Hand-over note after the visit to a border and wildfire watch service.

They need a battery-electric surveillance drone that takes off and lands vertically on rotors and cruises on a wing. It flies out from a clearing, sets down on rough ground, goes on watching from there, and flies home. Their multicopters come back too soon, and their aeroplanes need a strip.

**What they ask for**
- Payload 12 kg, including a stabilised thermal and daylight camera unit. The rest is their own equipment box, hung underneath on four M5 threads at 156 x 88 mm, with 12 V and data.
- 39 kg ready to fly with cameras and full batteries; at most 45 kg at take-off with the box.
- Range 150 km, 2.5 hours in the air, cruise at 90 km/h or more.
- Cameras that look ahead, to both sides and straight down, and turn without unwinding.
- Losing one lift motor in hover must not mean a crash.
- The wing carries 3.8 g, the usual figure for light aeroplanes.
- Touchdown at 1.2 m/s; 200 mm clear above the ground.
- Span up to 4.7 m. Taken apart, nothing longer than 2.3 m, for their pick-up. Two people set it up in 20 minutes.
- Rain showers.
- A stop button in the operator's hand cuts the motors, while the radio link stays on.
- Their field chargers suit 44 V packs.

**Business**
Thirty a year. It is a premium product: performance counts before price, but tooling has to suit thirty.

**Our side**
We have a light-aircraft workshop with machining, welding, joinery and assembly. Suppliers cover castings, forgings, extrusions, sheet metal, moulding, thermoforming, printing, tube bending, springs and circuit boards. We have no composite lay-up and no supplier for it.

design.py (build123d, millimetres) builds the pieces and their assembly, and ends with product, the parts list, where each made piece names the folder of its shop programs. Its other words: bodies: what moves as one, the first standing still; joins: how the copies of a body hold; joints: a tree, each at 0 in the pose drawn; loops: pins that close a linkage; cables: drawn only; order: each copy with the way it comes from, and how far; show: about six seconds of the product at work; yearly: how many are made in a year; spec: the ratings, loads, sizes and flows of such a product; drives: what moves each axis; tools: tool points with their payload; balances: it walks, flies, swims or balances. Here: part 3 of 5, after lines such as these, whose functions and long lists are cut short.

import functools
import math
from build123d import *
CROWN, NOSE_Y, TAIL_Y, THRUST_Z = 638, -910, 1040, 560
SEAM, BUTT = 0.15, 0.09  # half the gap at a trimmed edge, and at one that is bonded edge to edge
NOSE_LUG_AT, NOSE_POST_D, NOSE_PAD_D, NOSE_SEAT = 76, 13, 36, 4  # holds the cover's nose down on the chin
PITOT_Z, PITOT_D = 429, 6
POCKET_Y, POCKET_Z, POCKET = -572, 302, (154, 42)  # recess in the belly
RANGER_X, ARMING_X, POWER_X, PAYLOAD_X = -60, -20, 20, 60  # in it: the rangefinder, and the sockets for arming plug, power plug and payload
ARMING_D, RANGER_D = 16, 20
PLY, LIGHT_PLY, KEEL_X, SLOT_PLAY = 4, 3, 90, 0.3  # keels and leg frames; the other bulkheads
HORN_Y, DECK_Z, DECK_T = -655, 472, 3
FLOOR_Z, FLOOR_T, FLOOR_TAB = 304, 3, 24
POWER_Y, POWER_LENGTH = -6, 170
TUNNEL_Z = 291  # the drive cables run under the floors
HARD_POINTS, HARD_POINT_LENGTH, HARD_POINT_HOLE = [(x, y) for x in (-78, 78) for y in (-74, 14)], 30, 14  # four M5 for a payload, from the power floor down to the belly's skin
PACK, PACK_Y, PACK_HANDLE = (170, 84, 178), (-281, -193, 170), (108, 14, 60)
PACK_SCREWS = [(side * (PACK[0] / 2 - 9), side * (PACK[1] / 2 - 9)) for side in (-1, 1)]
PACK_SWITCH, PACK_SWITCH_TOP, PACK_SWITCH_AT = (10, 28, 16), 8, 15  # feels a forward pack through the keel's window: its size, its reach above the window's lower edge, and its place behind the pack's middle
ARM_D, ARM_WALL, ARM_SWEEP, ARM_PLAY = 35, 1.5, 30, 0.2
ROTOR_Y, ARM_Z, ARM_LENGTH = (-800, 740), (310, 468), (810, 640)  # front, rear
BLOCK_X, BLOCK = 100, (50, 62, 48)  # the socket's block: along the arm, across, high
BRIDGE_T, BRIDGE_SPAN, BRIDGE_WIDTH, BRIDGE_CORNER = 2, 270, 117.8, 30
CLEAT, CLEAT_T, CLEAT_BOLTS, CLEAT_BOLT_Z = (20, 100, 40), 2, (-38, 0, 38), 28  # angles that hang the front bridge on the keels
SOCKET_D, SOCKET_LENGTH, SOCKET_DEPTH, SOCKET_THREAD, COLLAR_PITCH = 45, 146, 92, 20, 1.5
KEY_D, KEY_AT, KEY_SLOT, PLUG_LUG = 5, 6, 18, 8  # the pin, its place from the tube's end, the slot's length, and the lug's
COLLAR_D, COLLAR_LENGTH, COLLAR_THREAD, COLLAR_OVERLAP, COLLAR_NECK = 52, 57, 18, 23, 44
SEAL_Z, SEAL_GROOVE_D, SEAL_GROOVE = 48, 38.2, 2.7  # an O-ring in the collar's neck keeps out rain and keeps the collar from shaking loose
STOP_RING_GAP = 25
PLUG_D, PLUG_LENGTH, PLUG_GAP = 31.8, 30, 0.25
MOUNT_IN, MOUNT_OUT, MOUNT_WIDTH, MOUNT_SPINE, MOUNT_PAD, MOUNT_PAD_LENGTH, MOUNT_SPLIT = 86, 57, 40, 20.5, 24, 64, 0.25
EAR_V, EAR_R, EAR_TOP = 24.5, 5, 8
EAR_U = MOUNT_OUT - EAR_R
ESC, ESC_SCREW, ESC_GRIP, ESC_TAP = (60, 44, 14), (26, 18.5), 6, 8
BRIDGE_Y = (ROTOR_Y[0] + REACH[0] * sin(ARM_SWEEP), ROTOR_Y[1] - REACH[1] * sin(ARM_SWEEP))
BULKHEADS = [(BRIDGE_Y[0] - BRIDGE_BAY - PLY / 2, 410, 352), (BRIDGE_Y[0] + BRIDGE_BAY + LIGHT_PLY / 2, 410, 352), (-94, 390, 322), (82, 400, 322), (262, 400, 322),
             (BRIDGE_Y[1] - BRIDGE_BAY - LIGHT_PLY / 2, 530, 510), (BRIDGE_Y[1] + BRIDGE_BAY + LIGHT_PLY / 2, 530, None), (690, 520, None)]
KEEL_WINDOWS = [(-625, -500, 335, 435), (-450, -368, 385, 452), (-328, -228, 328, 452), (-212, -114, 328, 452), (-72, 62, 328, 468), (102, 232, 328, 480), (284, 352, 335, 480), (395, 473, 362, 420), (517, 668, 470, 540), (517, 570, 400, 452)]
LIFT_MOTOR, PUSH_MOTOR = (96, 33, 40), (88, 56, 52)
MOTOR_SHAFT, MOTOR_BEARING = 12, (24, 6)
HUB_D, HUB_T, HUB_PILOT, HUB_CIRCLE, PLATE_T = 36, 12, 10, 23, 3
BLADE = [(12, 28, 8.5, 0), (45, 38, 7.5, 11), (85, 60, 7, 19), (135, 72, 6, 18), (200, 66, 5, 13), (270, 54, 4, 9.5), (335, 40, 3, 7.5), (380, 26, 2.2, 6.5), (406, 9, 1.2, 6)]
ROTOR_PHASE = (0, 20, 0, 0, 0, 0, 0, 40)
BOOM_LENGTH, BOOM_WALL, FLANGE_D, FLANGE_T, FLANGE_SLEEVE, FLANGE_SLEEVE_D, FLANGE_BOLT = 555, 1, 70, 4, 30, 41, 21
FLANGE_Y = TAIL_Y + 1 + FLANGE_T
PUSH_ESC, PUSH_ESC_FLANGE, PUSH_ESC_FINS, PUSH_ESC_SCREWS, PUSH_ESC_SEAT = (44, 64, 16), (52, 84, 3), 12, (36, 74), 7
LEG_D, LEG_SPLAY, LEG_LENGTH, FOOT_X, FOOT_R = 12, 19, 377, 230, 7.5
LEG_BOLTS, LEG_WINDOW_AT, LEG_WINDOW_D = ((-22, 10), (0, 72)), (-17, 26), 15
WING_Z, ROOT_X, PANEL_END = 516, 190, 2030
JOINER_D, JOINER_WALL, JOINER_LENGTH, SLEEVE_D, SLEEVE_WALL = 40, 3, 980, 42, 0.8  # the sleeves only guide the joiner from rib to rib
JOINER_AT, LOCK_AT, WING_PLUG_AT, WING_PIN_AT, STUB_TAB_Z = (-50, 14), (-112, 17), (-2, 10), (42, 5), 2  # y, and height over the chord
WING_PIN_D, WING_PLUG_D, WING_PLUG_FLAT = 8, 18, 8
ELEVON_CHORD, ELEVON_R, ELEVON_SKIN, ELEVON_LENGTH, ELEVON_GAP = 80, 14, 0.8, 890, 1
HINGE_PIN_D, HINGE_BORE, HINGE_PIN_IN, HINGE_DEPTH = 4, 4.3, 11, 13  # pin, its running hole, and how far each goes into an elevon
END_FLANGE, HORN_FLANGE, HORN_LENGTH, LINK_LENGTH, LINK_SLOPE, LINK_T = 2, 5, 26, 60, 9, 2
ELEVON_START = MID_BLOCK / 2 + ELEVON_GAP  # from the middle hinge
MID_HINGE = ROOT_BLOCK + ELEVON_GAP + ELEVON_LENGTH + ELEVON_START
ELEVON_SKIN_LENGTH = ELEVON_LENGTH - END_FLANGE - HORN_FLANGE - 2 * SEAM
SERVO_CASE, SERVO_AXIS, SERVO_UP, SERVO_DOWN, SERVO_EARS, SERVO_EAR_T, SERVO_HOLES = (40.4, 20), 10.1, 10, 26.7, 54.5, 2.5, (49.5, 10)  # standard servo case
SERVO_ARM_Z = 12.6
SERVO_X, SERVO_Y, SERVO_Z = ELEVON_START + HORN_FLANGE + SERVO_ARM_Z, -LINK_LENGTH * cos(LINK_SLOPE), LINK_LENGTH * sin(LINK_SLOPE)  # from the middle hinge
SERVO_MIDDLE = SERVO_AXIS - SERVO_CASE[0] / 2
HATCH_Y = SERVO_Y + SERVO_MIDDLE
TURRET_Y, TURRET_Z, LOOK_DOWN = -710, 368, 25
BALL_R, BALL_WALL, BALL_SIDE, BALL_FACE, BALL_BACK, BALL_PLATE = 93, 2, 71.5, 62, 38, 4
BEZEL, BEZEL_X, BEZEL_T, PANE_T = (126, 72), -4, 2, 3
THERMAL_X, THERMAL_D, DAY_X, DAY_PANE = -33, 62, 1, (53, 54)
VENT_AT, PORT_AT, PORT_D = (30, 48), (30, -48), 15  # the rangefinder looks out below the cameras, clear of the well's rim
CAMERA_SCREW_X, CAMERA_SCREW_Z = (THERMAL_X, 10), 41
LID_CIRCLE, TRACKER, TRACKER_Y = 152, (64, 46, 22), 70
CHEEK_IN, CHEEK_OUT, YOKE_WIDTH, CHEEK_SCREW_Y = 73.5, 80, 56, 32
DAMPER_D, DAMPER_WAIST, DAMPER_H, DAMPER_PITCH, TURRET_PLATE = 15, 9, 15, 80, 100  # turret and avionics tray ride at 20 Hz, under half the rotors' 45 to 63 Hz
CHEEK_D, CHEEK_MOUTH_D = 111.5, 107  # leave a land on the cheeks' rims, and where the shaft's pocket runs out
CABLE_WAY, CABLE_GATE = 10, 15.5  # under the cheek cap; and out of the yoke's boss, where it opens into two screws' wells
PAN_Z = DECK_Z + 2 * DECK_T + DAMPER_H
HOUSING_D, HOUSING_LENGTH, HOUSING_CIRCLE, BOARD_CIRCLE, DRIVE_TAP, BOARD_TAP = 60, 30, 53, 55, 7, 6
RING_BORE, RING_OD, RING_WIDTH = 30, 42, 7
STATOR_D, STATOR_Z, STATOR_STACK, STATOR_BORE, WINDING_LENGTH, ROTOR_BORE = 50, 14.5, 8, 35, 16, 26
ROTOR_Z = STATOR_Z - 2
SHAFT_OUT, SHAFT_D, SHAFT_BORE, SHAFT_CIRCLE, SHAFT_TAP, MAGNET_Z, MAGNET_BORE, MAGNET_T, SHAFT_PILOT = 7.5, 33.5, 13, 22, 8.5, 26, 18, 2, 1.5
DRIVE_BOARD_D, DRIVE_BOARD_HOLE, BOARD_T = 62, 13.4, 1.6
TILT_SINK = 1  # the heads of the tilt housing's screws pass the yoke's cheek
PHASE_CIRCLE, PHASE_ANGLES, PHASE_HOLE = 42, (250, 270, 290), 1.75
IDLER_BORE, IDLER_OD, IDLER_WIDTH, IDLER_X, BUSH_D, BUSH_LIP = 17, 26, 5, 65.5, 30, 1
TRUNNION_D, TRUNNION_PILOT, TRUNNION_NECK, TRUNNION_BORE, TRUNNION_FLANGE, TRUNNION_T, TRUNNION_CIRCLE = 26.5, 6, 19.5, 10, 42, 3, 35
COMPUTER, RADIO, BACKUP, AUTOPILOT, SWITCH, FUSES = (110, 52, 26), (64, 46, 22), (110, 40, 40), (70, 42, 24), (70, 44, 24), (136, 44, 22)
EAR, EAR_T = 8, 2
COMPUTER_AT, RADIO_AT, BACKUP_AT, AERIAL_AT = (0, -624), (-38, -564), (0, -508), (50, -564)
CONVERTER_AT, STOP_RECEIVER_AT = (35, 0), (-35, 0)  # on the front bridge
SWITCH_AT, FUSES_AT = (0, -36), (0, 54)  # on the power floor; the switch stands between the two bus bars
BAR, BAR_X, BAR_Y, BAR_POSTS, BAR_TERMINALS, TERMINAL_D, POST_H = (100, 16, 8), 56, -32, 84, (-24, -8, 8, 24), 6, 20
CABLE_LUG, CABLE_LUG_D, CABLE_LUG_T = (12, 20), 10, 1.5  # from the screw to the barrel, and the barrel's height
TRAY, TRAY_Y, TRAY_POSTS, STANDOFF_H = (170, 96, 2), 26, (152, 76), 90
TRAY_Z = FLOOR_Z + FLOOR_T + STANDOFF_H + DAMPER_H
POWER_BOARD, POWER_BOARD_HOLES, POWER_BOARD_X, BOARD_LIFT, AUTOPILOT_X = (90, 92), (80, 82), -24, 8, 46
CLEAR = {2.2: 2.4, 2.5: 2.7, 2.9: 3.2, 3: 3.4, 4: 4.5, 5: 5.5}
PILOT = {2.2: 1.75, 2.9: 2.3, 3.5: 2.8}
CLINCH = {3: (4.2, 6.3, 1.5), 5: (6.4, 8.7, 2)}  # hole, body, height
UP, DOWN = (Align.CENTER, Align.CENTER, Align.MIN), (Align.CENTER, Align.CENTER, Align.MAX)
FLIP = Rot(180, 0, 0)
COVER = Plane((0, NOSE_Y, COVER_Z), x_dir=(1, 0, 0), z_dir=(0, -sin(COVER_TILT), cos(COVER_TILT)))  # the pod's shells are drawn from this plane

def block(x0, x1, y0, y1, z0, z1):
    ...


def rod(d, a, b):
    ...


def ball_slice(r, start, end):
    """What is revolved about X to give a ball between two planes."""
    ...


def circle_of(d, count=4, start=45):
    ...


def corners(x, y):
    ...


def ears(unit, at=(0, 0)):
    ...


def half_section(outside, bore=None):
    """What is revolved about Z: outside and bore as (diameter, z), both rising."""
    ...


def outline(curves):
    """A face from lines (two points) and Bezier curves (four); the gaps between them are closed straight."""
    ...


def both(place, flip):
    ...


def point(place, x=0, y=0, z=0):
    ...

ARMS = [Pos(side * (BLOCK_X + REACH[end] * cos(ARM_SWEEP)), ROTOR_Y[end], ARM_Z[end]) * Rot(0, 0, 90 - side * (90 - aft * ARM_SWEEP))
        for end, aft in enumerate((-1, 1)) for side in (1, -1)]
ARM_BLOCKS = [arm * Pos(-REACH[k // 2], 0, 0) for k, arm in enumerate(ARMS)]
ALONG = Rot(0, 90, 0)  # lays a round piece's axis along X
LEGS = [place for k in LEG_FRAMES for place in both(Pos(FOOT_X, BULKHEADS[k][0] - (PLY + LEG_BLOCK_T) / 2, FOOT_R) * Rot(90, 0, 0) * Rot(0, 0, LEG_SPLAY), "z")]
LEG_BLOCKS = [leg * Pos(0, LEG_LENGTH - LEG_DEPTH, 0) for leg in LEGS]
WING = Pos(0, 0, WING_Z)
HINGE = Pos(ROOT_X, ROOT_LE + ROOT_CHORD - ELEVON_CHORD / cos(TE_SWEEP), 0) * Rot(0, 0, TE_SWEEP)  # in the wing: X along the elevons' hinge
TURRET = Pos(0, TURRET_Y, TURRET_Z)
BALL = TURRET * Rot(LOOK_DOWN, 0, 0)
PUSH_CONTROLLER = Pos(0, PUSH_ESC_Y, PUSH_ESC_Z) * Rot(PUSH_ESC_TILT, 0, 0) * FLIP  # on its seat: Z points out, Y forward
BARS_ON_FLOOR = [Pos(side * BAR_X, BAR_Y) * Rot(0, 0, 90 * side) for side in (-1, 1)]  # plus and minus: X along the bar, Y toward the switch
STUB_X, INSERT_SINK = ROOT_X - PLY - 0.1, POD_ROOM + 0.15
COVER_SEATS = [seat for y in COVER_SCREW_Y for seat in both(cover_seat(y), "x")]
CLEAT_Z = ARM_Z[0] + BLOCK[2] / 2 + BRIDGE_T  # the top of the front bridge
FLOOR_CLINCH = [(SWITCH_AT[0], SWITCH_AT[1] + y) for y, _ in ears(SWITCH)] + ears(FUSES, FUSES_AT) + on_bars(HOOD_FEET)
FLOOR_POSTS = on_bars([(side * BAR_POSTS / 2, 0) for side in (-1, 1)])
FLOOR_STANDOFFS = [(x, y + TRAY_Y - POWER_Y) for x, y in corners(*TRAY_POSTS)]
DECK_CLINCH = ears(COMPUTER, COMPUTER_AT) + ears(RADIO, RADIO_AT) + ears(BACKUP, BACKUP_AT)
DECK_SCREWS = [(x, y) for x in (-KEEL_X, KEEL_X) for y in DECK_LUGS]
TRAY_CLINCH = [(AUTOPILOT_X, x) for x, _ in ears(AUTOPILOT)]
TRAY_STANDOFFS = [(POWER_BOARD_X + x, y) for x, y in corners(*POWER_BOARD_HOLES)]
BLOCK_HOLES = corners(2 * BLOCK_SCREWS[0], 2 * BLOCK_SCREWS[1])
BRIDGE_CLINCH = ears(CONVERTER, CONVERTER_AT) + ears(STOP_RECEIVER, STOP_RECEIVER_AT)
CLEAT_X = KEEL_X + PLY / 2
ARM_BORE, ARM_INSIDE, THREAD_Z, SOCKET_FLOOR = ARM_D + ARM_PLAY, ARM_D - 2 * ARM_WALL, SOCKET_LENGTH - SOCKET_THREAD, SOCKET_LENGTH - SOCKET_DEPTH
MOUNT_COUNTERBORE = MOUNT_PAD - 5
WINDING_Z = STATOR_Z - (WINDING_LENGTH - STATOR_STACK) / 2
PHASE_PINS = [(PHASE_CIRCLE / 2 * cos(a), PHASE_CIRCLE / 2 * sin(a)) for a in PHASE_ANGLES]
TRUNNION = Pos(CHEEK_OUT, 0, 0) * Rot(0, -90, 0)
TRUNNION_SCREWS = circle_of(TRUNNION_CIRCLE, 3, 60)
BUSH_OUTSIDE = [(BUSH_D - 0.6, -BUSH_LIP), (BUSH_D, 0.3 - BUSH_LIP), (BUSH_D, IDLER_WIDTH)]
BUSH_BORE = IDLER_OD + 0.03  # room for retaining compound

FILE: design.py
BUSH_INSIDE = [(IDLER_OD - 3, -BUSH_LIP), (IDLER_OD - 3, 0), (BUSH_BORE, 0), (BUSH_BORE, IDLER_WIDTH - 0.3), (BUSH_BORE + 0.6, IDLER_WIDTH)]


def make_idler_bush():  # a turned seat for the idle bearing, bonded into the ball in line with the drive
    with BuildPart() as bush:
        revolve(half_section(BUSH_OUTSIDE, BUSH_INSIDE), Axis.Z)
    return bush.part


def make_turret_plate():
    with BuildPart() as plate:
        with BuildSketch():
            RectangleRounded(TURRET_PLATE, TURRET_PLATE, 10)
            Circle(RING_OD / 2 - 1.5, mode=Mode.SUBTRACT)
            with Locations(circle_of(HOUSING_CIRCLE)):
                Circle(CLEAR[3] / 2, mode=Mode.SUBTRACT)
            with Locations(corners(DAMPER_PITCH, DAMPER_PITCH)):
                Circle(CLEAR[4] / 2, mode=Mode.SUBTRACT)
        extrude(amount=DECK_T / 2, both=True)
    return plate.part


YOKE_TOP = PAN_Z - TURRET_Z - SHAFT_OUT  # where the pan shaft bears
YOKE_SCREW_Z = YOKE_TOP - 6.5
TILT = Pos(BALL_PLATE - BALL_SIDE, 0, 0) * ALONG


def make_yoke():
    inner, outer = BALL_R + 2, BALL_R + 8
    with BuildPart() as yoke:
        with BuildSketch(Plane.XZ):
            add(ball_slice(outer, -CHEEK_OUT, CHEEK_OUT))
            add(ball_slice(inner, -CHEEK_IN, CHEEK_IN), mode=Mode.SUBTRACT)
        extrude(amount=YOKE_WIDTH / 2, both=True)
        for start, end in ((-CHEEK_OUT, -CHEEK_IN), (CHEEK_IN, CHEEK_OUT)):
            add(revolve(ball_slice(BALL_R, start, end), Axis.X, mode=Mode.PRIVATE) & rod(CHEEK_D, (-BALL_R, 0, 0), (BALL_R, 0, 0)))
        add(rod(SHAFT_D + 4.5, (0, 0, inner + 1), (0, 0, YOKE_TOP + SHAFT_PILOT)))
        with Locations((0, 0, YOKE_TOP + SHAFT_PILOT)):
            Hole(SHAFT_D / 2 + 0.2, SHAFT_PILOT)
            Hole(6, YOKE_TOP + SHAFT_PILOT - outer)
        add(block(0, SHAFT_D, -CABLE_GATE / 2, CABLE_GATE / 2, outer - 0.5, YOKE_SCREW_Z - 1), mode=Mode.SUBTRACT)  # the cables leave here
        with Locations([(x, y, YOKE_SCREW_Z) for x, y in circle_of(SHAFT_CIRCLE)]):
            Cylinder(3.1, 30, align=DOWN, mode=Mode.SUBTRACT)
            Cylinder(CLEAR[3] / 2, 10, align=UP, mode=Mode.SUBTRACT)
        with BuildSketch(Plane.YZ.offset(-CHEEK_IN)):  # the tilt shaft slides up this pocket to its seat
            with Locations((0, -40)):
                SlotCenterToCenter(80, SHAFT_D + 0.4, rotation=90)
        extrude(amount=-SHAFT_PILOT, mode=Mode.SUBTRACT)
        add(block(-CHEEK_OUT, 0, -SHAFT_D / 2 - 0.2, SHAFT_D / 2 + 0.2, -BALL_R, 0) - rod(CHEEK_MOUTH_D, (-BALL_R, 0, 0), (BALL_R, 0, 0)), mode=Mode.SUBTRACT)
        add([TILT * rod(CLEAR[3], (x, y, -20), (x, y, 0)) for x, y in circle_of(SHAFT_CIRCLE)], mode=Mode.SUBTRACT)
        add([TRUNNION * rod(d, (x, y, -1), (x, y, 8)) for d, (x, y) in [(TRUNNION_D + 0.4, (0, 0)), *((PILOT[2.9], at) for at in TRUNNION_SCREWS)]], mode=Mode.SUBTRACT)
        add([rod(PILOT[2.2], (-BALL_R, y, 0), (BALL_R, y, 0)) for y in (-CHEEK_SCREW_Y, CHEEK_SCREW_Y)], mode=Mode.SUBTRACT)
    return yoke.part


def make_cheek_cap():
    """Along +X, over the screws and the cable."""
    with BuildPart() as room:
        revolve(ball_slice(BALL_R - 1.5, CHEEK_OUT - 1, BALL_R), Axis.X)
        add([rod(8, (CHEEK_OUT - 1, y, 0), (BALL_R, y, 0)) for y in (-CHEEK_SCREW_Y, CHEEK_SCREW_Y)], mode=Mode.SUBTRACT)
    with BuildPart() as cap:
        revolve(ball_slice(BALL_R, CHEEK_OUT, BALL_R + 1), Axis.X)
        add(room.part, mode=Mode.SUBTRACT)
        add(block(CHEEK_OUT - 1, CHEEK_OUT + 3.4, -CABLE_WAY / 2, CABLE_WAY / 2, 30, 60), mode=Mode.SUBTRACT)
        for y in (-CHEEK_SCREW_Y, CHEEK_SCREW_Y):
            add([rod(CLEAR[2.2], (CHEEK_OUT, y, 0), (BALL_R, y, 0)), rod(5, (CHEEK_OUT + 3.5, y, 0), (BALL_R, y, 0))], mode=Mode.SUBTRACT)
    return cap.part


FRONT = Plane.XZ.offset(BALL_FACE + BEZEL_T)
CAMERA_SCREWS = [(x, side * CAMERA_SCREW_Z) for x in CAMERA_SCREW_X for side in (-1, 1)]
LID_SCREWS = circle_of(LID_CIRCLE)


def day_pane_sketch(grow=0):
    """The D of the day camera's window."""
    r = DAY_PANE[1] / 2 + grow
    with BuildSketch() as pane:
        with Locations((DAY_X + DAY_PANE[0] - DAY_PANE[1] / 2, 0)):
            Circle(r)
            Rectangle(DAY_PANE[0] - DAY_PANE[1] / 2 + grow, 2 * r, align=(Align.MAX, Align.CENTER))
        with Locations((DAY_X - grow, 0)):
            Rectangle(10, 3 * r, align=(Align.MAX, Align.CENTER), mode=Mode.SUBTRACT)
    return pane.sketch


def make_ball():
    with BuildPart() as room:
        Sphere(BALL_R - BALL_WALL)
        add(block(BALL_PLATE - BALL_SIDE, BALL_SIDE - BALL_WALL, BALL_PLATE - BALL_FACE, BALL_R, -BALL_R, BALL_R), mode=Mode.INTERSECT)
        add(rod(BUSH_D + 6, (IDLER_X - 3, 0, 0), (BALL_SIDE, 0, 0)), mode=Mode.SUBTRACT)
        add([rod(18, (1.07 * x, BALL_BACK - 12, 1.07 * z), (1.07 * x, BALL_BACK + 1, 1.07 * z)) for x, z in LID_SCREWS], mode=Mode.SUBTRACT)
    with BuildPart() as ball:
        Sphere(BALL_R)
        add(block(-BALL_SIDE, BALL_SIDE, -BALL_FACE, BALL_BACK, -BALL_R, BALL_R), mode=Mode.INTERSECT)
        add(room.part, mode=Mode.SUBTRACT)
        with BuildSketch(FRONT):
            with Locations((BEZEL_X, 0)):
                SlotOverall(*BEZEL)
        extrude(amount=-BEZEL_T)
        for grow, depth in ((0.15, PANE_T), (-3, BEZEL_T + BALL_PLATE)):  # a ledge for each pane
            with BuildSketch(FRONT):
                add(day_pane_sketch(grow))
                with Locations((THERMAL_X, 0)):
                    Circle(THERMAL_D / 2 + grow)
            extrude(amount=-depth, mode=Mode.SUBTRACT)
        with BuildSketch(FRONT):
            with Locations(CAMERA_SCREWS):
                Circle(CLEAR[3] / 2)
            with Locations(VENT_AT, PORT_AT):
                Circle(PORT_D / 2 + 0.15)
        extrude(amount=-BEZEL_T - BALL_PLATE, mode=Mode.SUBTRACT)
        add([TILT * rod(d, (x, y, -BALL_PLATE), (x, y, 0)) for d, (x, y) in [(RING_OD - 3, (0, 0)), *((CLEAR[3], at) for at in circle_of(HOUSING_CIRCLE))]], mode=Mode.SUBTRACT)
        add([TILT * rod(6.5, (x, y, -BALL_PLATE), (x, y, TILT_SINK - BALL_PLATE)) for x, y in circle_of(HOUSING_CIRCLE)], mode=Mode.SUBTRACT)
        add([rod(BUSH_D + 0.3, (IDLER_X - BUSH_LIP, 0, 0), (BALL_SIDE, 0, 0)), rod(IDLER_OD - 3, (IDLER_X - 3, 0, 0), (BALL_SIDE, 0, 0))], mode=Mode.SUBTRACT)
        add([rod(PILOT[2.9], (x, BALL_BACK - 9, z), (x, BALL_BACK, z)) for x, z in LID_SCREWS], mode=Mode.SUBTRACT)
    return ball.part


def make_ball_lid():
    with BuildPart() as room:
        Sphere(BALL_R - BALL_WALL)
        add(block(BALL_WALL - BALL_SIDE, BALL_SIDE - BALL_WALL, 0, BALL_R, -BALL_R, BALL_R), mode=Mode.INTERSECT)
        add([rod(10, (x, 0, z), (x, BALL_R, z)) for x, z in LID_SCREWS], mode=Mode.SUBTRACT)
        add([rod(9, (x, TRACKER_Y, z), (x, BALL_R, z)) for x, z in ears(TRACKER)], mode=Mode.SUBTRACT)
    with BuildPart() as lid:
        Sphere(BALL_R)
        add(block(-BALL_SIDE, BALL_SIDE, BALL_BACK, BALL_R + 1, -BALL_R, BALL_R), mode=Mode.INTERSECT)
        add(room.part, mode=Mode.SUBTRACT)
        for x, z in LID_SCREWS:
            add([rod(CLEAR[2.9], (x, BALL_BACK, z), (x, BALL_R, z)), rod(6.5, (x, BALL_BACK + 2.5, z), (x, BALL_R, z))], mode=Mode.SUBTRACT)
        add([rod(PILOT[2.9], (x, TRACKER_Y, z), (x, TRACKER_Y + 9, z)) for x, z in ears(TRACKER)], mode=Mode.SUBTRACT)
    return lid.part


# ---------------------------------------------------------------- bought pieces

CAP_HEAD = {3: (5.5, 3, 2.5), 4: (7, 4, 3), 5: (8.5, 5, 4), 6: (10, 6, 5)}  # ISO 4762: diameter, height, key
BUTTON_HEAD = {2.5: (4.7, 1.4, 1.5), 3: (5.7, 1.65, 2), 4: (7.6, 2.2, 2.5), 5: (9.5, 2.75, 3)}  # ISO 7380
PAN_HEAD = {2.2: (4.2, 1.8), 2.9: (5.5, 2.4), 3.5: (6.6, 2.9)}
LOCK_NUT = {3: (5.5, 2.4, 4), 4: (7, 3.2, 5)}  # ISO 10511: across flats, hexagon, height
WASHER = {3: (3.2, 7, 0.5), 4: (4.3, 9, 0.8), 5: (5.3, 10, 1)}  # ISO 7089
SHOULDER, STUD, PANEL_NUT_T, POST_THREAD = 2.5, 10, 3, 8
WAVE_WASHER_T = 0.5  # as squeezed
BASE_T, BELL_T, MOTOR_HUB_D = 6.5, 6, 30
PACK_PLUG, PACK_POLE, PACK_THREAD, WING_PLUG_LENGTH, TERMINAL_H = (40, 24, 20), 9, 8, 12, 6
SWITCH_TERMINALS, FUSE_TERMINALS, AERIAL = (-22, 22), (-59, 59), (44, 14)
PITOT_TIP, PITOT_END, ARMING_TOP, RANGER_TOP = 40, 38, 18, 30
CAMERA_Y, THERMAL_CORE, DAY_BODY, LENS_LENGTH, SPOT_LENGTH = BALL_PLATE - BALL_FACE, (-28, -6, 10, 20), (4, 52, 22, 24), 26, 28
SLIP_RING_END, SLIP_RING_TOP = -2, HOUSING_LENGTH + BOARD_T + 2


def make_turned(outside, bore=None):
    with BuildPart() as piece:
        revolve(half_section(outside, bore), Axis.Z)
    return piece.part


def make_ring(bore, d, start, end):
    return make_turned([(d, start), (d, end)], [(bore, start), (bore, end)])


def make_socket_screw(outside, key):
    with BuildPart() as screw:
        revolve(half_section(outside), Axis.Z)
        with BuildSketch(Plane.XY.offset(outside[-1][1])):
            RegularPolygon(key / 2, 6, major_radius=False)
        extrude(amount=-key / 2, mode=Mode.SUBTRACT)
    return screw.part


def shank(d, length):
    return [(0.76 * d, -length), (d, 0.12 * d - length), (d, 0)]


def make_cap_screw(d, length):
    head, height, key = CAP_HEAD[d]
    return make_socket_screw(shank(d, length) + [(head, 0), (head, 0.9 * height), (0.9 * head, height)], key)


def make_button_screw(d, length):
    head, height, key = BUTTON_HEAD[d]
    return make_socket_screw(shank(d, length) + [(head, 0), (head, 0.15 * height), (0.85 * head, 0.5 * height), (0.45 * head, height)], key)


def make_shoulder_screw():
    return make_socket_screw(shank(3, 4) + [(3.96, 0), (3.96, SHOULDER), (7, SHOULDER), (7, SHOULDER + 3)], 2)


def make_tapping_screw(d, length):
    head, height = PAN_HEAD[d]
    with BuildPart() as screw:
        revolve(half_section([(0.2 * d, -length), (d, 0.8 * d - length), (d, 0), (head, 0), (head, 0.58 * height), (0.66 * head, height)]), Axis.Z)
        for turn in (0, 90):
            with Locations(Pos(0, 0, height) * Rot(0, 0, turn)):
                Box(0.5 * head, 0.12 * head, height, mode=Mode.SUBTRACT)
    return screw.part


def make_hexagon(flats, height, bore):
    with BuildPart() as nut:
        with BuildSketch():
            RegularPolygon(flats / 2, 6, major_radius=False)
            Circle(bore / 2, mode=Mode.SUBTRACT)
        extrude(amount=height)
    return nut.part

def make_lock_nut(d):
    flats, hexagon, height = LOCK_NUT[d]
    with BuildPart() as nut:
        add(make_hexagon(flats, hexagon, d))
        revolve(half_section([(0.94 * flats, hexagon), (0.8 * flats, height)], [(d, hexagon), (d, height)]), Axis.Z)
    return nut.part


def make_washer(d):
    return make_ring(*WASHER[d][:2], 0, WASHER[d][2])


def make_clinch_nut(d):
    hole, body, height = CLINCH[d]
    return make_turned([(hole, -0.9), (hole, 0), (body, 0), (body, height)], [(d, -0.9), (d, height)])


def make_dowel(d, length):
    return make_turned([(0.8 * d, 0), (d, 0.1 * d), (d, length - 0.1 * d), (0.8 * d, length)])


def make_o_ring(bore):
    with BuildPart() as ring:
        Torus(bore / 2 + 1, 1)
    return ring.part


def make_bus_post():  # its two threads are blind, so that the screws stay apart
    with BuildPart() as post:
        add(make_hexagon(12, POST_H, 4))
        with Locations((0, 0, POST_THREAD)):
            Cylinder(2, POST_H - 2 * POST_THREAD, align=UP)
    return post.part


def make_damper_stud():
    return make_turned(shank(4, STUD) + [(DAMPER_D - 0.6, 0), (DAMPER_D - 0.6, 1.5)])


def make_damper_rubber():
    with BuildPart() as rubber:
        Cylinder(DAMPER_D / 2, DAMPER_H - 1.5, align=UP)
        Cylinder(DAMPER_D / 2, 1.5, align=UP, mode=Mode.SUBTRACT)
        with Locations((0, 0, DAMPER_H / 2)):
            Torus(DAMPER_WAIST / 2 + 6.5, 6.5, mode=Mode.SUBTRACT)
    return rubber.part


def make_hard_point():  # a standoff that hangs from z = 0
    with BuildPart() as post:
        with Locations((0, 0, -HARD_POINT_LENGTH)):
            add(make_hexagon(8, HARD_POINT_LENGTH, 5))
        Cylinder(2.5, HARD_POINT_LENGTH / 2, align=DOWN)
        Cylinder(2.5, PACK_THREAD, align=UP)
    return post.part


def make_foot():
    with BuildPart() as foot:
        Sphere(FOOT_R)
        Cylinder(FOOT_R, 12, align=UP)
        Cylinder(LEG_D / 2 - 0.2, 12, align=UP, mode=Mode.SUBTRACT)  # stretches onto the leg
    return foot.part


def make_stack(bore, d, start, end, slots, mouths):
    """A stator's laminations, with the slots' mouths on that diameter."""
    with BuildPart() as stack:
        add(make_ring(bore, d, start, end))
        with PolarLocations(mouths / 2, slots):
            Box(2.4, 1.2, 2 * end, mode=Mode.SUBTRACT)
    return stack.part


def make_windings(bore, d, start, end, tall, slots):
    """The coils' ends on both faces of a stack."""
    with BuildPart() as windings:
        for z, way in ((start, -1), (end, 1)):
            add(make_ring(bore, d, *sorted((z, z + way * tall))))
            with Locations((0, 0, z + way * tall)):
                with PolarLocations((bore + d) / 4, slots):
                    Box((d - bore) / 2 + 2, 1, 1.5 * tall, mode=Mode.SUBTRACT)
    return windings.part


def motor_stack(size):
    """Where an outrunner's laminations begin and end."""
    return BASE_T + 4, size[1] - BELL_T - 4


def motor_seats(size):
    return 2, size[1] - BELL_T - 2 - MOTOR_BEARING[1]


def make_motor_base(size):
    d, _, circle = size
    (seat, width), (low, high) = MOTOR_BEARING, motor_seats(size)
    with BuildPart() as base:
        revolve(half_section([(d - 3, 0), (d - 3, 3), (circle + 10, 3), (circle + 10, BASE_T), (MOTOR_HUB_D, BASE_T), (MOTOR_HUB_D, high + width)],
                             [(seat, 0), (seat, low + width), (seat - 3, low + width), (seat - 3, high), (seat, high), (seat, high + width)]), Axis.Z)
        with Locations(circle_of(circle)):
            Hole(2)
        with Locations(circle_of((d + circle + 7) / 2, 8, 22.5)):
            Hole((d - circle - 13) / 4 - 2)
    return base.part


def make_motor_stack(size):
    return make_stack(MOTOR_HUB_D, size[0] - 12, *motor_stack(size), 24, size[0] - 12)


def make_motor_windings(size):
    return make_windings(size[0] - 38, size[0] - 15, *motor_stack(size), 3, 24)


def make_motor_bell(size):
    """The rotor with its magnets, shaft and the propeller's seat."""
    d, height, _ = size
    top, (start, end), shaft = height - BELL_T, motor_stack(size), MOTOR_SHAFT - 0.03
    with BuildPart() as bell:
        revolve(half_section([(d - 1, 4), (d, 4.5), (d, top + 1.5), (d - 3, top + 3), (HUB_D, top + 3), (HUB_D, height), (HUB_PILOT - 0.05, height), (HUB_PILOT - 0.05, height + 4)],
                             [(d - 5, 4), (d - 5, start - 1), (d - 11, start - 1), (d - 11, end + 1), (d - 5, end + 1), (d - 5, top), (0, top), (0, height + 4)]), Axis.Z)
        revolve(half_section([(15, 0.5), (15, 1.95), (shaft, 1.95), (shaft, top - 1.95), (15, top - 1.95), (15, top)]), Axis.Z)
        with Locations(circle_of(HUB_CIRCLE)):
            Hole(1.5)
        with Locations([(x, y, top) for x, y in circle_of((d + HUB_D - 6) / 2, 8, 22.5)]):
            Cylinder((d - HUB_D - 6) / 4 - 2.5, 3, align=UP, mode=Mode.SUBTRACT)
    return bell.part


def make_propeller(scale=1, widen=1, pitch=1):
    """Lifts along +Z when it turns anticlockwise."""
    with BuildPart() as blade:
        for k, (r, chord, thick, angle) in enumerate(BLADE):
            c, t = (chord * widen, thick * (1 + widen) / 2) if k else (chord, thick)
            with BuildSketch(Plane.YZ.offset(r * scale if k else r)):
                with Locations(Rot(0, 0, angle * pitch)):
                    add(outline([[(0.35 * c, 0), (0.35 * c, 0.9 * t), (-0.2 * c, 0.8 * t), (-0.6 * c, 0.05 * t)],
                                 [(-0.6 * c, -0.05 * t), (-0.2 * c, -0.2 * t), (0.35 * c, -0.7 * t), (0.35 * c, 0)]]))
        loft()
    with BuildPart() as propeller:
        Cylinder(HUB_D / 2, HUB_T)
        with PolarLocations(0, 2):
            add(blade.part)
        Hole(HUB_PILOT / 2)
        with Locations(circle_of(HUB_CIRCLE)):
            Hole(1.6)
    return propeller.part


ESC_HOLES = [(side * ESC_SCREW[0], side * ESC_SCREW[1]) for side in (1, -1)]


def make_speed_controller():
    with BuildPart() as controller:
        Box(*ESC, align=UP)
        chamfer(controller.edges().filter_by(Axis.Z), 1.5)
        with Locations((0, 0, ESC[2])):
            with GridLocations(5, 0, 9, 1):
                Box(1.6, ESC[1], 4, mode=Mode.SUBTRACT)  # fins
            with Locations(ESC_HOLES):
                CounterBoreHole(CLEAR[3] / 2, 3.1, ESC[2] - ESC_GRIP)
    return controller.part


def make_pusher_controller():  # its case reaches into the cone, its flange and fins stay outside
    with BuildPart() as controller:
        Box(*PUSH_ESC, align=DOWN)
        Box(*PUSH_ESC_FLANGE, align=UP)
        with Locations((0, 0, PUSH_ESC_FLANGE[2])):
            with GridLocations(5, 0, 10, 1):
                Box(1.5, PUSH_ESC[1], PUSH_ESC_FINS, align=UP)
        with Locations(corners(*PUSH_ESC_SCREWS)):
            Hole(CLEAR[3] / 2)
    return controller.part


def add_contacts(pins, male):
    """Of a connector that mates on z = 0 with its body toward +Z; pins as x, y, diameter. Both halves have a lead-in."""
    for x, y, d in pins:
        with Locations((x, y)):
            if male:
                add(make_turned([(0.5 * d, -8), (d, -8 + 0.3 * d), (d, 1)]))
            else:
                add(make_turned([(d + 1.4, 0), (d + 0.2, 0.9), (d + 0.2, 8.5)]), mode=Mode.SUBTRACT)


ARM_PINS = [(x, side * y, d) for x, y, d in ((-7, 5, 5), (2, 8, 5), (10, 2.5, 2)) for side in (-1, 1)]  # a pair for each controller, and the bus
LUG_FROM_FACE = (KEY_SLOT - PLUG_LUG / 2 + PLUG_GAP, SOCKET_FLOOR - PLUG_GAP - KEY_SLOT + PLUG_LUG / 2)  # to the middle of the plug's lug, and of the receptacle's
RECEPTACLE_LENGTH = LUG_FROM_FACE[1] + PLUG_LUG / 2


def make_arm_plug(male):  # it mates one way only
    with BuildPart() as plug:
        revolve(half_section([(PLUG_D - 1, PLUG_GAP), (PLUG_D, PLUG_GAP + 0.5), (PLUG_D, PLUG_LENGTH if male else RECEPTACLE_LENGTH)]), Axis.Z)
        with BuildSketch(Plane.YZ):
            with Locations((0, LUG_FROM_FACE[not male])):
                SlotOverall(PLUG_LUG, KEY_D, rotation=90)
        extrude(amount=0.4 - ARM_D / 2)
        add_contacts(ARM_PINS, male)
    return plug.part


def make_wing_plug(male):  # a flat and one thick pin let it mate one way only
    with BuildPart() as plug:
        revolve(half_section([(WING_PLUG_D, 0.1), (WING_PLUG_D, PLY), (WING_PLUG_D + 4, PLY), (WING_PLUG_D + 4, PLY + 2), (14, PLY + 2), (14, WING_PLUG_LENGTH)]), Axis.Z)
        add(block(-WING_PLUG_D, WING_PLUG_D, WING_PLUG_FLAT, WING_PLUG_D, 0, PLY), mode=Mode.SUBTRACT)
        add_contacts([(x, y, 2 if k else 3) for k, (x, y) in enumerate(circle_of(8, 4, 90))], male)
    return plug.part


def make_pitot():  # Z forward from the nose
    return make_turned([(PITOT_D, -PITOT_END), (PITOT_D, 0.1), (12, 0.1), (12, 8), (PITOT_D, 12), (PITOT_D, PITOT_TIP - 3), (3, PITOT_TIP)], [(2, -PITOT_END), (2, PITOT_TIP)])


def make_panel_socket():  # with its plug or cap
    return make_turned([(14, -20), (18, -17), (18, -3), (21, -3), (21, 0), (ARMING_D, 0), (ARMING_D, 10), (12, 10), (12, ARMING_TOP)])


def make_rangefinder():
    return make_turned([(22, -10), (25, -8), (25, 0), (RANGER_D, 0), (RANGER_D, 12), (18, 12), (18, RANGER_TOP)], [(16, -10), (16, -8), (0, -8), (0, RANGER_TOP)])


def make_battery():
    with BuildPart() as pack:
        Box(*PACK, align=UP)
        fillet(pack.edges().filter_by(Axis.Z), 4)
        with Locations(PACK_SCREWS):
            Hole(CLEAR[5] / 2)
        with Locations((0, 0, PACK[2])):
            Box(*PACK_PLUG, align=UP)
        with BuildSketch(Plane.XZ):  # the handle
            with Locations((0, PACK[2])):
                RectangleRounded(PACK_HANDLE[0], 2 * PACK_HANDLE[2], 16)
                RectangleRounded(PACK_HANDLE[0] - 16, 2 * PACK_HANDLE[2] - 16, 8, mode=Mode.SUBTRACT)
        extrude(amount=PACK_HANDLE[1] / 2, both=True)
    return pack.part


def make_battery_screw():  # captive in the pack, with its knurled head on top
    return make_turned(shank(5, PACK[2] + PACK_THREAD) + [(10, 0), (10, 14), (18, 14), (18, 24)])


def make_pack_switch():  # z points out from the keel; the roller reaches in to the pack's side
    wide, long, high = PACK_SWITCH
    roller = 2.5 - (KEEL_X + PLY / 2 - PACK[0] / 2)
    with BuildPart() as switch:
        add(block(-wide / 2, wide / 2, PACK_SWITCH_TOP - long, PACK_SWITCH_TOP, 0, high))
        add(block(-2, 2, 2, 6, roller, 0))
        add(rod(5, (-2.5, 4, roller), (2.5, 4, roller)))
    return switch.part


def make_unit(size, terminals=()):
    """A case on two ears."""
    with BuildPart() as unit:
        Box(*size, align=UP)
        fillet(unit.edges().filter_by(Axis.Z), 3)
        chamfer(unit.edges().group_by(Axis.Z)[-1], 1)
        with BuildSketch():
            SlotCenterToCenter(size[0] + EAR, EAR + 2)
            with Locations(ears(size)):
                Circle(CLEAR[3] / 2, mode=Mode.SUBTRACT)
        extrude(amount=EAR_T)
        add([rod(11, (x, 0, size[2]), (x, 0, size[2] + TERMINAL_H)) for x in terminals])
    return unit.part


def make_fuse_block():  # its outlets hang through the floor
    with BuildPart() as fuses:
        add(make_unit(FUSES, FUSE_TERMINALS))
        Box(FUSES[0] - 16, FUSES[1], FLOOR_Z + FLOOR_T - TUNNEL_Z + 10, align=DOWN)
        fillet(fuses.edges().filter_by(Axis.Z).group_by(Axis.Z)[0], 3)
        with Locations((0, -5, FUSES[2])):
            with GridLocations(11, 0, 9, 1):
                Box(8, 20, TERMINAL_H, align=UP)
    return fuses.part


def make_aerial():
    return make_turned([(AERIAL[0], 0), (AERIAL[0], AERIAL[1] - 4), (AERIAL[0] - 8, AERIAL[1])])


def make_cable_lug():  # its barrel stands upright
    with BuildPart() as lug:
        with BuildSketch():
            with Locations((0, CABLE_LUG[0] / 2)):
                SlotCenterToCenter(CABLE_LUG[0], 12, rotation=90)
            Circle(TERMINAL_D / 2 + 0.2, mode=Mode.SUBTRACT)
        extrude(amount=CABLE_LUG_T)
        with Locations((0, CABLE_LUG[0])):
            Cylinder(CABLE_LUG_D / 2, CABLE_LUG[1], align=UP)
    return lug.part


SERVO_SPLINE = 5.9
SERVO_EAR_HOLES = [(SERVO_MIDDLE + x, y) for x, y in corners(*SERVO_HOLES)]


def make_servo_case():
    with BuildPart() as case:
        with BuildSketch(Plane.XY.offset(-SERVO_DOWN)):
            with Locations((SERVO_MIDDLE, 0)):
                RectangleRounded(*SERVO_CASE, 1)
        extrude(amount=SERVO_DOWN + SERVO_UP)
        with BuildSketch():
            with Locations((SERVO_MIDDLE, 0)):
                RectangleRounded(SERVO_EARS, SERVO_CASE[1], 1.6)
            with Locations(SERVO_EAR_HOLES):
                Circle(2.2, mode=Mode.SUBTRACT)
        extrude(amount=SERVO_EAR_T)
        Cylinder(6.5, SERVO_UP + 1.6, align=UP)
        add(rod(SERVO_SPLINE + 0.1, (0, 0, SERVO_UP - 4), (0, 0, SERVO_ARM_Z)), mode=Mode.SUBTRACT)
    return case.part


def make_servo_arm():
    """The servo's output with its arm, which points along +Y."""
    with BuildPart() as arm:
        with BuildSketch(Plane.XY.offset(SERVO_ARM_Z)):
            Circle(6)
            with Locations((0, HORN_LENGTH / 2)):
                SlotCenterToCenter(HORN_LENGTH, 8, rotation=90)
            with Locations((0, HORN_LENGTH)):
                Circle(1.5, mode=Mode.SUBTRACT)
        extrude(amount=HORN_FLANGE)
        add(rod(SERVO_SPLINE, (0, 0, SERVO_UP - 3.9), (0, 0, SERVO_ARM_Z)))
    return arm.part


STATOR_END, ROTOR_D = STATOR_Z + STATOR_STACK, STATOR_BORE - 1.2
RING_PITCH, RING_BALL = (RING_BORE + RING_OD) / 2, 3


def make_torque_windings():  # with the three leads that stand up to the board
    tall = STATOR_Z - WINDING_Z
    with BuildPart() as windings:
        add(make_windings(STATOR_BORE + 2.6, STATOR_D - 3.2, STATOR_Z, STATOR_END, tall, 18))
        add([rod(PHASE_HOLE - 0.25, (x, y, STATOR_END + 1), (x, y, HOUSING_LENGTH + BOARD_T + 0.5)) for x, y in PHASE_PINS])
    return windings.part


def make_torque_rotor():
    with BuildPart() as rotor:
        add(make_ring(ROTOR_BORE, ROTOR_D, ROTOR_Z, STATOR_END + 2))
        with PolarLocations(ROTOR_D / 2, 20):
            Box(4, 0.5, 2 * HOUSING_LENGTH, mode=Mode.SUBTRACT)  # between the magnets
    return rotor.part


def make_bearing_ring(bore, d):
    with BuildPart() as ring:
        with BuildSketch(Plane.XZ):
            with Locations(((bore + d) / 4, RING_WIDTH / 2)):
                Rectangle((d - bore) / 2, RING_WIDTH)
            with Locations((RING_PITCH / 2, RING_WIDTH / 2)):
                Circle(0.52 * RING_BALL, mode=Mode.SUBTRACT)
        revolve(axis=Axis.Z)
    return ring.part


def make_bearing_balls():
    with BuildPart() as balls:
        add(make_ring(RING_PITCH - 1, RING_PITCH + 1, RING_WIDTH / 2 - 0.6, RING_WIDTH / 2 + 1.8))  # cage
        with Locations([(x, y, RING_WIDTH / 2) for x, y in circle_of(RING_PITCH, 22)]):
            Sphere(RING_BALL / 2)
    return balls.part


def make_slip_ring_case():
    return make_turned([(12, 8), (12, SLIP_RING_TOP - 2), (18, SLIP_RING_TOP - 2), (18, SLIP_RING_TOP)], [(5.1, 8), (5.1, 28), (0, 28), (0, SLIP_RING_TOP)])


def make_slip_ring_rotor():
    return make_turned([(SHAFT_BORE - 0.1, SLIP_RING_END), (SHAFT_BORE - 0.1, 7.5), (5, 7.5), (5, 27.5)])


def add_camera_flange(x):
    add(block(x - 6, x + 6, CAMERA_Y, CAMERA_Y + 5, -CAMERA_SCREW_Z - 5, CAMERA_SCREW_Z + 5))
    add([rod(3, (x, CAMERA_Y, z), (x, CAMERA_Y + 5, z)) for z in (-CAMERA_SCREW_Z, CAMERA_SCREW_Z)], mode=Mode.SUBTRACT)


def make_thermal_camera():
    x0, x1, back, high = THERMAL_CORE
    with BuildPart() as camera:
        add(rod(THERMAL_D - 4, (THERMAL_X, CAMERA_Y, 0), (THERMAL_X, CAMERA_Y + LENS_LENGTH, 0)))
        add(block(x0, x1, CAMERA_Y + LENS_LENGTH - 2, back, -high, high))
        add_camera_flange(CAMERA_SCREW_X[0])
        add(rod(THERMAL_D - 12, (THERMAL_X, CAMERA_Y, 0), (THERMAL_X, CAMERA_Y + 2, 0)), mode=Mode.SUBTRACT)
    return camera.part


def make_day_camera():
    x0, x1, back, high = DAY_BODY
    with BuildPart() as camera:
        add(block(x0, x1, CAMERA_Y, back, -high, high))
        chamfer(camera.edges().filter_by(Axis.Y), 3)
        add_camera_flange(CAMERA_SCREW_X[1])
        add(rod(38, ((x0 + x1) / 2, CAMERA_Y, 0), ((x0 + x1) / 2, CAMERA_Y + 3, 0)), mode=Mode.SUBTRACT)
    return camera.part


def make_spot_ranger():  # Z forward from the inside of the ball's face
    return make_turned([(20, -SPOT_LENGTH), (20, 0), (PORT_D, 0), (PORT_D, BALL_PLATE + 1)], [(0, -SPOT_LENGTH), (0, BALL_PLATE - 1), (10, BALL_PLATE - 1), (10, BALL_PLATE + 1)])


def make_ball_vent():  # Z forward from the inside of the ball's face
    return make_turned([(18, -3), (18, 0), (PORT_D, 0), (PORT_D, BALL_PLATE + 1)], [(0, -3), (0, BALL_PLATE - 1), (10, BALL_PLATE - 1), (10, BALL_PLATE + 1)])


def make_thermal_pane():
    with BuildPart() as pane:
        with BuildSketch(FRONT):
            with Locations((THERMAL_X, 0)):
                Circle(THERMAL_D / 2)
        extrude(amount=-PANE_T)
    return pane.part


def make_day_pane():
    with BuildPart() as pane:
        with BuildSketch(FRONT):
            add(day_pane_sketch())
        extrude(amount=-PANE_T)
    return pane.part


# ---------------------------------------------------------------- where each copy stands

def spread(places, spots, z=0, turn=Pos()):
    """The same pattern of spots in each place."""
    return [place * Pos(x, y, z) * turn for place in places for x, y in spots]


def shifted(places, move):
    return [place * move for place in places]


def across(x, y=0, z=0):
    """A right and a left place whose Z points outward."""
    return [Plane((side * x, y, z), x_dir=(0, side, 0), z_dir=(side, 0, 0)).location for side in (1, -1)]


UPRIGHT, FORWARD, AFT, OVER = Plane.YZ.location, Rot(90, 0, 0), Rot(-90, 0, 0), Rot(0, 180, 0)
FLOOR_TOP = FLOOR_Z + FLOOR_T
PACKS, POWER_FLOOR, DECK, TRAY_TOP = [Pos(0, y, FLOOR_TOP) for y in PACK_Y], Pos(0, POWER_Y, FLOOR_TOP), Pos(0, 0, DECK_Z + DECK_T), Pos(0, TRAY_Y, TRAY_Z + TRAY[2])
BARS = [POWER_FLOOR * bar * Pos(0, 0, POST_H + BAR[2]) for bar in BARS_ON_FLOOR]
BRIDGE_TOP = Pos(0, BRIDGE_Y[0], CLEAT_Z)
BOARD = TRAY_TOP * Pos(POWER_BOARD_X, 0, BOARD_LIFT - TRAY[2])
LUGS = spread([Pos()], DECK_SCREWS, DECK_Z, Rot(0, 0, 90))
NOSE_LUG = COVER.location * Pos(0, NOSE_LUG_AT, 0) * FLIP
GEL_MOUNTS, DAMPERS = spread([POWER_FLOOR], FLOOR_STANDOFFS, STANDOFF_H), spread([DECK * Pos(0, TURRET_Y)], corners(DAMPER_PITCH, DAMPER_PITCH))
SOCKETS = shifted(ARM_BLOCKS, Pos(-BLOCK[0] / 2, 0, 0) * ALONG)
HALVES = [arm * turn for arm in ARMS for turn in (Pos(), FLIP)]  # upper and lower at each arm's end
PUSHER, FLANGE = Pos(0, FLANGE_Y, THRUST_Z) * AFT, Pos(0, FLANGE_Y, THRUST_Z) * FORWARD
MOTORS = shifted(HALVES, Pos(0, 0, MOUNT_PAD))
BELLS = [Pos(half.position) * Rot(0, 0, phase) * (FLIP if k % 2 else Pos()) * Pos(0, 0, MOUNT_PAD) for k, (half, phase) in enumerate(zip(HALVES, ROTOR_PHASE))]
HUBS = shifted(BELLS, Pos(0, 0, LIFT_MOTOR[1])) + [PUSHER * Rot(0, 0, 90) * Pos(0, 0, PUSH_MOTOR[1])]
PROPELLERS = [hub * Pos(0, 0, HUB_T / 2) * (FLIP if k % 2 or k == 8 else Pos()) for k, hub in enumerate(HUBS)]
ANTICLOCKWISE, CLOCKWISE = (0, 3, 5, 6), (1, 2, 4, 7)  # seen from above
OUTWARD = Plane((0, 0, 0), x_dir=(-1, 0, 0), z_dir=(0, 1, 0)).location
CONTROLLERS = shifted(HALVES, Pos(0, MOUNT_WIDTH / 2, 0) * OUTWARD)
LEG_SCREWS = [Pos(point(socket, *bolt)) * FORWARD for socket in LEG_BLOCKS for bolt in LEG_BOLTS]
BOOM_BOLT, JOINER = FLANGE * Pos(0, 0, FLANGE_T + FLANGE_BOLT) * ALONG, WING * Pos(0, *JOINER_AT) * AFT
BLOCK_SCREW_SEATS = spread([place * turn for end in (0, 2) for turn in (Pos(), FLIP) for place in ARM_BLOCKS[end:end + 2]], BLOCK_HOLES, BLOCK[2] / 2 + BRIDGE_T)
UNDER_CLEAT = [k for k, seat in enumerate(BLOCK_SCREW_SEATS[:8]) if 0 < abs(seat.position.X) - CLEAT_X < CLEAT[0]]
CLEAT_BOLT_SEATS = [place for side in (0, 1) for place in (across(CLEAT_X, BRIDGE_Y[0] + y, CLEAT_Z + CLEAT_BOLT_Z)[side] for y in CLEAT_BOLTS)]
HINGES = both(WING * HINGE, "x")
MIDS = [hinge * Pos(side * MID_HINGE, 0, 0) for hinge, side in zip(HINGES, (1, -1))]
ELEVONS = [mid * turn for mid in MIDS for turn in (Pos(), OVER)]  # X leads away from the middle hinge; every second one is turned over
WAYS = (1, -1, 1, -1)
SERVOS = [MIDS[k // 2] * Plane((way * SERVO_X, SERVO_Y, SERVO_Z), x_dir=(0, 1, 0), z_dir=(-way, 0, 0)).location for k, way in enumerate(WAYS)]
HORNS = [elevon * Pos(ELEVON_START + HORN_FLANGE, 0, way * HORN_LENGTH) * Rot(-way * LINK_SLOPE, 0, 0) for elevon, way in zip(ELEVONS, WAYS)]  # the pushrod runs along -Y
ELEVON_MIDDLES = shifted(ELEVONS, Pos(ELEVON_START + HORN_FLANGE + SEAM + ELEVON_SKIN_LENGTH / 2, 0, 0))
END_PINS = shifted(ELEVONS, Pos(ELEVON_START + ELEVON_LENGTH - HINGE_PIN_IN, 0, 0) * ALONG)
HATCHES = shifted(MIDS, Pos(0, HATCH_Y, 0))
PAN = Pos(0, TURRET_Y, PAN_Z)
HOUSINGS, SHAFTS = [PAN, BALL * TILT], [PAN, TURRET * TILT]
CHEEKS = [TURRET, TURRET * Rot(0, 0, 180)]
POCKET_TOP = Pos(0, POCKET_Y, POCKET_Z)
RIB_NAMES = ("Root rib", "Joiner rib", "Inner rib", "Inner servo rib", "Outer servo rib", "Middle rib", "Outer rib", "Tip rib")
FRAME_NAMES = ("Front leg frame", "Front arm frame", "Joiner frame", "Wing pin frame", "Rear leg frame", "Rear arm frame", "Boom frame", "Tail frame")
SILL_NAMES = ("Right front sill", "Left front sill", "Right middle sill", "Left middle sill", "Rear sill")
# The plates that units are screwed on: top face, clinch nuts, thickness
PLATES = {"Nose deck": (DECK, DECK_CLINCH, DECK_T), "Power floor": (POWER_FLOOR, FLOOR_CLINCH, FLOOR_T), "Bridge plate": (BRIDGE_TOP, BRIDGE_CLINCH, BRIDGE_T), "Avionics tray": (TRAY_TOP, TRAY_CLINCH, TRAY[2])}

AT = {
    **{name: [COVER.location] for name in ("Top cover", "Right shell", "Left shell", "Chin", "Tail cone", *SILL_NAMES, "Cover seal", "Belly strip", "Back strip")},
    "Keel": [Pos(side * KEEL_X, 0, 0) * UPRIGHT for side in (1, -1)],
    **{name: [Pos(0, y, 0) * FORWARD] for name, (y, _, _) in zip(FRAME_NAMES, BULKHEADS)},
    "Stub rib": [WING * Pos(side * (ROOT_X - PLY / 2), 0, 0) * UPRIGHT for side in (1, -1)],
    "Battery floor": shifted(PACKS, Pos(0, 0, -FLOOR_T / 2)),
    "Power floor": [POWER_FLOOR * Pos(0, 0, -FLOOR_T / 2)],
    "Nose deck": [DECK * Pos(0, 0, -DECK_T / 2)],
    "Avionics tray": [TRAY_TOP * Pos(0, 0, -TRAY[2] / 2)],
    "Lug": LUGS,
    "Nose lug": [COVER.location],
    "Lug insert": LUGS + [NOSE_LUG],
    "Nose screw": [NOSE_LUG * Pos(0, 0, NOSE_SEAT)],
    "Cover insert": shifted(COVER_SEATS, Pos(0, 0, -INSERT_SINK)),
    "Cover screw": shifted(COVER_SEATS, Pos(0, 0, 0.05)),  # on the paint
    "Deck screw": spread([DECK], DECK_SCREWS),
    "Pitot": [Pos(0, NOSE_Y, PITOT_Z) * FORWARD],
    "Arming socket": [POCKET_TOP * Pos(ARMING_X, 0, 0)],
    "Arming nut": [POCKET_TOP * Pos(ARMING_X, 0, 3)],
    "Power socket": [POCKET_TOP * Pos(POWER_X, 0, 0)],
    "Payload socket": [POCKET_TOP * Pos(PAYLOAD_X, 0, 0)],
    "Socket nut": [POCKET_TOP * Pos(x, 0, 3) for x in (POWER_X, PAYLOAD_X)],
    "Rangefinder": [POCKET_TOP * Pos(RANGER_X, 0, 0)],
    "Rangefinder nut": [POCKET_TOP * Pos(RANGER_X, 0, 3)],
    "Hard point": spread([POWER_FLOOR], HARD_POINTS, -FLOOR_T),
    "Hard point nut": spread([POWER_FLOOR], HARD_POINTS),

    "Battery": PACKS,
    "Battery screw": spread(PACKS, PACK_SCREWS, PACK[2]),
    "Battery clinch nut": spread(PACKS, PACK_SCREWS, -FLOOR_T, FLIP),
    "Pack switch": [Pos(KEEL_X + PLY / 2, y + PACK_SWITCH_AT, KEEL_WINDOWS[2][2]) * UPRIGHT for y in PACK_Y[:2]],
    "Bus post": spread([POWER_FLOOR], FLOOR_POSTS),
    "Bus bar": shifted(BARS, Pos(0, 0, -BAR[2] / 2)),
    "Bus bar screw": spread([POWER_FLOOR], FLOOR_POSTS, POST_H + BAR[2]),
    "Cable lug": spread(BARS, [(x, 0) for x in BAR_TERMINALS]),
    "Terminal washer": spread(BARS, [(x, 0) for x in BAR_TERMINALS], CABLE_LUG_T),
    "Terminal screw": spread(BARS, [(x, 0) for x in BAR_TERMINALS], CABLE_LUG_T + WAVE_WASHER_T),
    "Bus hood": [POWER_FLOOR * bar for bar in BARS_ON_FLOOR],
    "Main switch": [POWER_FLOOR * Pos(*SWITCH_AT) * Rot(0, 0, 90)],
    "Fuse block": [POWER_FLOOR * Pos(*FUSES_AT)],
    "Tray post": spread([POWER_FLOOR], FLOOR_STANDOFFS),
    "Post screw": spread([POWER_FLOOR], FLOOR_POSTS + FLOOR_STANDOFFS, -FLOOR_T, FLIP),
    "Damper rubber": DAMPERS,
    "Damper lower stud": DAMPERS,
    "Damper upper stud": shifted(DAMPERS, Pos(0, 0, DAMPER_H) * FLIP),
    "Gel mount": GEL_MOUNTS,
    "Gel mount lower stud": GEL_MOUNTS,
    "Gel mount upper stud": shifted(GEL_MOUNTS, Pos(0, 0, DAMPER_H) * FLIP),
    "Tray nut": shifted(GEL_MOUNTS, Pos(0, 0, DAMPER_H + TRAY[2])),
    "Turret nut": shifted(DAMPERS, Pos(0, 0, -DECK_T) * FLIP) + shifted(DAMPERS, Pos(0, 0, DAMPER_H + DECK_T)),
    "Board standoff": spread([TRAY_TOP], TRAY_STANDOFFS, -TRAY[2]),
    "Power board": [BOARD],
    "Power board screw": spread([BOARD], corners(*POWER_BOARD_HOLES), BOARD_T),
    "Autopilot": [TRAY_TOP * Pos(AUTOPILOT_X, 0, 0) * Rot(0, 0, 90)],
    "Mission computer": [DECK * Pos(*COMPUTER_AT)],
    "Radio": [DECK * Pos(*RADIO_AT)],
    "Backup battery": [DECK * Pos(*BACKUP_AT)],
    "Satellite receiver": [DECK * Pos(*AERIAL_AT), Pos(0, BRIDGE_Y[1], ARM_Z[1] + BLOCK[2] / 2 + BRIDGE_T)],
    "Turret converter": [BRIDGE_TOP * Pos(*CONVERTER_AT)],
    "Stop receiver": [BRIDGE_TOP * Pos(*STOP_RECEIVER_AT)],
    "Unit screw": [place for top, spots, _ in PLATES.values() for place in spread([top], spots, EAR_T)],
    "Unit clinch nut": [place for top, spots, t in PLATES.values() for place in spread([top], spots, -t, FLIP)],

    "Bridge plate": [Pos(0, y, z + side * (BLOCK[2] + BRIDGE_T) / 2) * Rot(0, 0, turn) for y, z, turn in zip(BRIDGE_Y, ARM_Z, (0, 180)) for side in (1, -1)],
    "Socket block": shifted(ARM_BLOCKS, UPRIGHT),
    "Block key": shifted(ARM_BLOCKS, Pos(KEY_AT - BLOCK[0] / 2, 0, BLOCK[2] / 2) * FLIP),
    "Bridge screw": [seat for k, seat in enumerate(BLOCK_SCREW_SEATS) if k not in UNDER_CLEAT],
    "Right cleat": [BRIDGE_TOP * Pos(CLEAT_X, 0, 0)],
    "Left cleat": [BRIDGE_TOP * Pos(-CLEAT_X, 0, 0)],
    "Cleat screw": [BLOCK_SCREW_SEATS[k] * Pos(0, 0, CLEAT_T) for k in UNDER_CLEAT],
    "Cleat bolt": shifted(CLEAT_BOLT_SEATS, Pos(0, 0, CLEAT_T)),
    "Cleat washer": shifted(CLEAT_BOLT_SEATS, FLIP * Pos(0, 0, PLY)),
    "Cleat nut": shifted(CLEAT_BOLT_SEATS, FLIP * Pos(0, 0, PLY + WASHER[4][2])),
    "Arm socket": SOCKETS,
    "Arm key": shifted(SOCKETS, Pos(-PLUG_D / 2 - 0.1, 0, SOCKET_FLOOR + KEY_AT) * Rot(0, -90, 0)),
    "Arm receptacle": shifted(SOCKETS, Pos(0, 0, SOCKET_FLOOR - PLUG_GAP) * FLIP),
    "Arm plug": shifted(SOCKETS, Pos(0, 0, SOCKET_FLOOR - PLUG_GAP)),
    "Front arm": ARMS[:2],
    "Rear arm": ARMS[2:],
    "Ferrule": shifted(SOCKETS, Pos(0, 0, SOCKET_LENGTH)),
    "Arm collar": shifted(SOCKETS, Pos(0, 0, SOCKET_LENGTH - COLLAR_OVERLAP)),
    "Collar seal": shifted(SOCKETS, Pos(0, 0, SOCKET_LENGTH - COLLAR_OVERLAP + SEAL_Z)),
    "Stop ring": shifted(SOCKETS, Pos(0, 0, SOCKET_LENGTH - COLLAR_OVERLAP + COLLAR_LENGTH + STOP_RING_GAP)),
    "Motor mount": HALVES,
    "Mount dowel": shifted(HALVES, Pos(0, 0, ARM_INSIDE / 2 - 0.5)),
    "Clamp screw": spread(HALVES, [(-EAR_U, EAR_V), (EAR_U, EAR_V)], EAR_TOP),
    "End cap": shifted(ARMS, Pos(MOUNT_OUT, 0, 0) * ALONG),
    **{f"Lift motor {part}": MOTORS for part in ("base", "stack", "windings")},
    "Lift motor bearing": [motor * Pos(0, 0, z) for motor in MOTORS for z in motor_seats(LIFT_MOTOR)],
    "Lift motor bell": BELLS,
    **{f"Pusher motor {part}": [PUSHER] for part in ("base", "stack", "windings")},
    "Pusher motor bearing": [PUSHER * Pos(0, 0, z) for z in motor_seats(PUSH_MOTOR)],
    "Pusher motor bell": [PUSHER * Rot(0, 0, 90)],

    "Motor screw": spread(HALVES, circle_of(LIFT_MOTOR[2]), MOUNT_COUNTERBORE, FLIP) + spread([FLANGE], circle_of(PUSH_MOTOR[2]), FLANGE_T),
    "Anticlockwise propeller": [PROPELLERS[k] for k in ANTICLOCKWISE],
    "Clockwise propeller": [PROPELLERS[k] for k in CLOCKWISE],
    "Pusher propeller": PROPELLERS[8:],
    "Propeller plate": shifted(HUBS, Pos(0, 0, HUB_T + PLATE_T / 2)),
    "Propeller screw": spread(HUBS, circle_of(HUB_CIRCLE), HUB_T + PLATE_T),
    "Speed controller": CONTROLLERS,
    "Controller screw": spread(CONTROLLERS, ESC_HOLES, ESC_GRIP),
    "Pusher controller": [PUSH_CONTROLLER],
    "Tail controller screw": spread([PUSH_CONTROLLER], corners(*PUSH_ESC_SCREWS), PUSH_ESC_FLANGE[2]),
    "Tail controller insert": spread([PUSH_CONTROLLER], corners(*PUSH_ESC_SCREWS)),
    "Tail boom": [Plane((0, FLANGE_Y - FLANGE_T, THRUST_Z), x_dir=(0, -1, 0), z_dir=(1, 0, 0)).location],
    "Pusher flange": [FLANGE],
    "Cross bolt": [BOOM_BOLT * Pos(0, 0, FLANGE_SLEEVE_D / 2), JOINER * Pos(0, 0, SLEEVE_D / 2)],
    "Cross bolt nut": [BOOM_BOLT * Pos(0, 0, -FLANGE_SLEEVE_D / 2) * FLIP, JOINER * Pos(0, 0, -SLEEVE_D / 2) * FLIP],

    "Leg": shifted(LEGS, AFT),
    "Foot": shifted(LEGS, AFT),
    "Leg socket": LEG_BLOCKS,
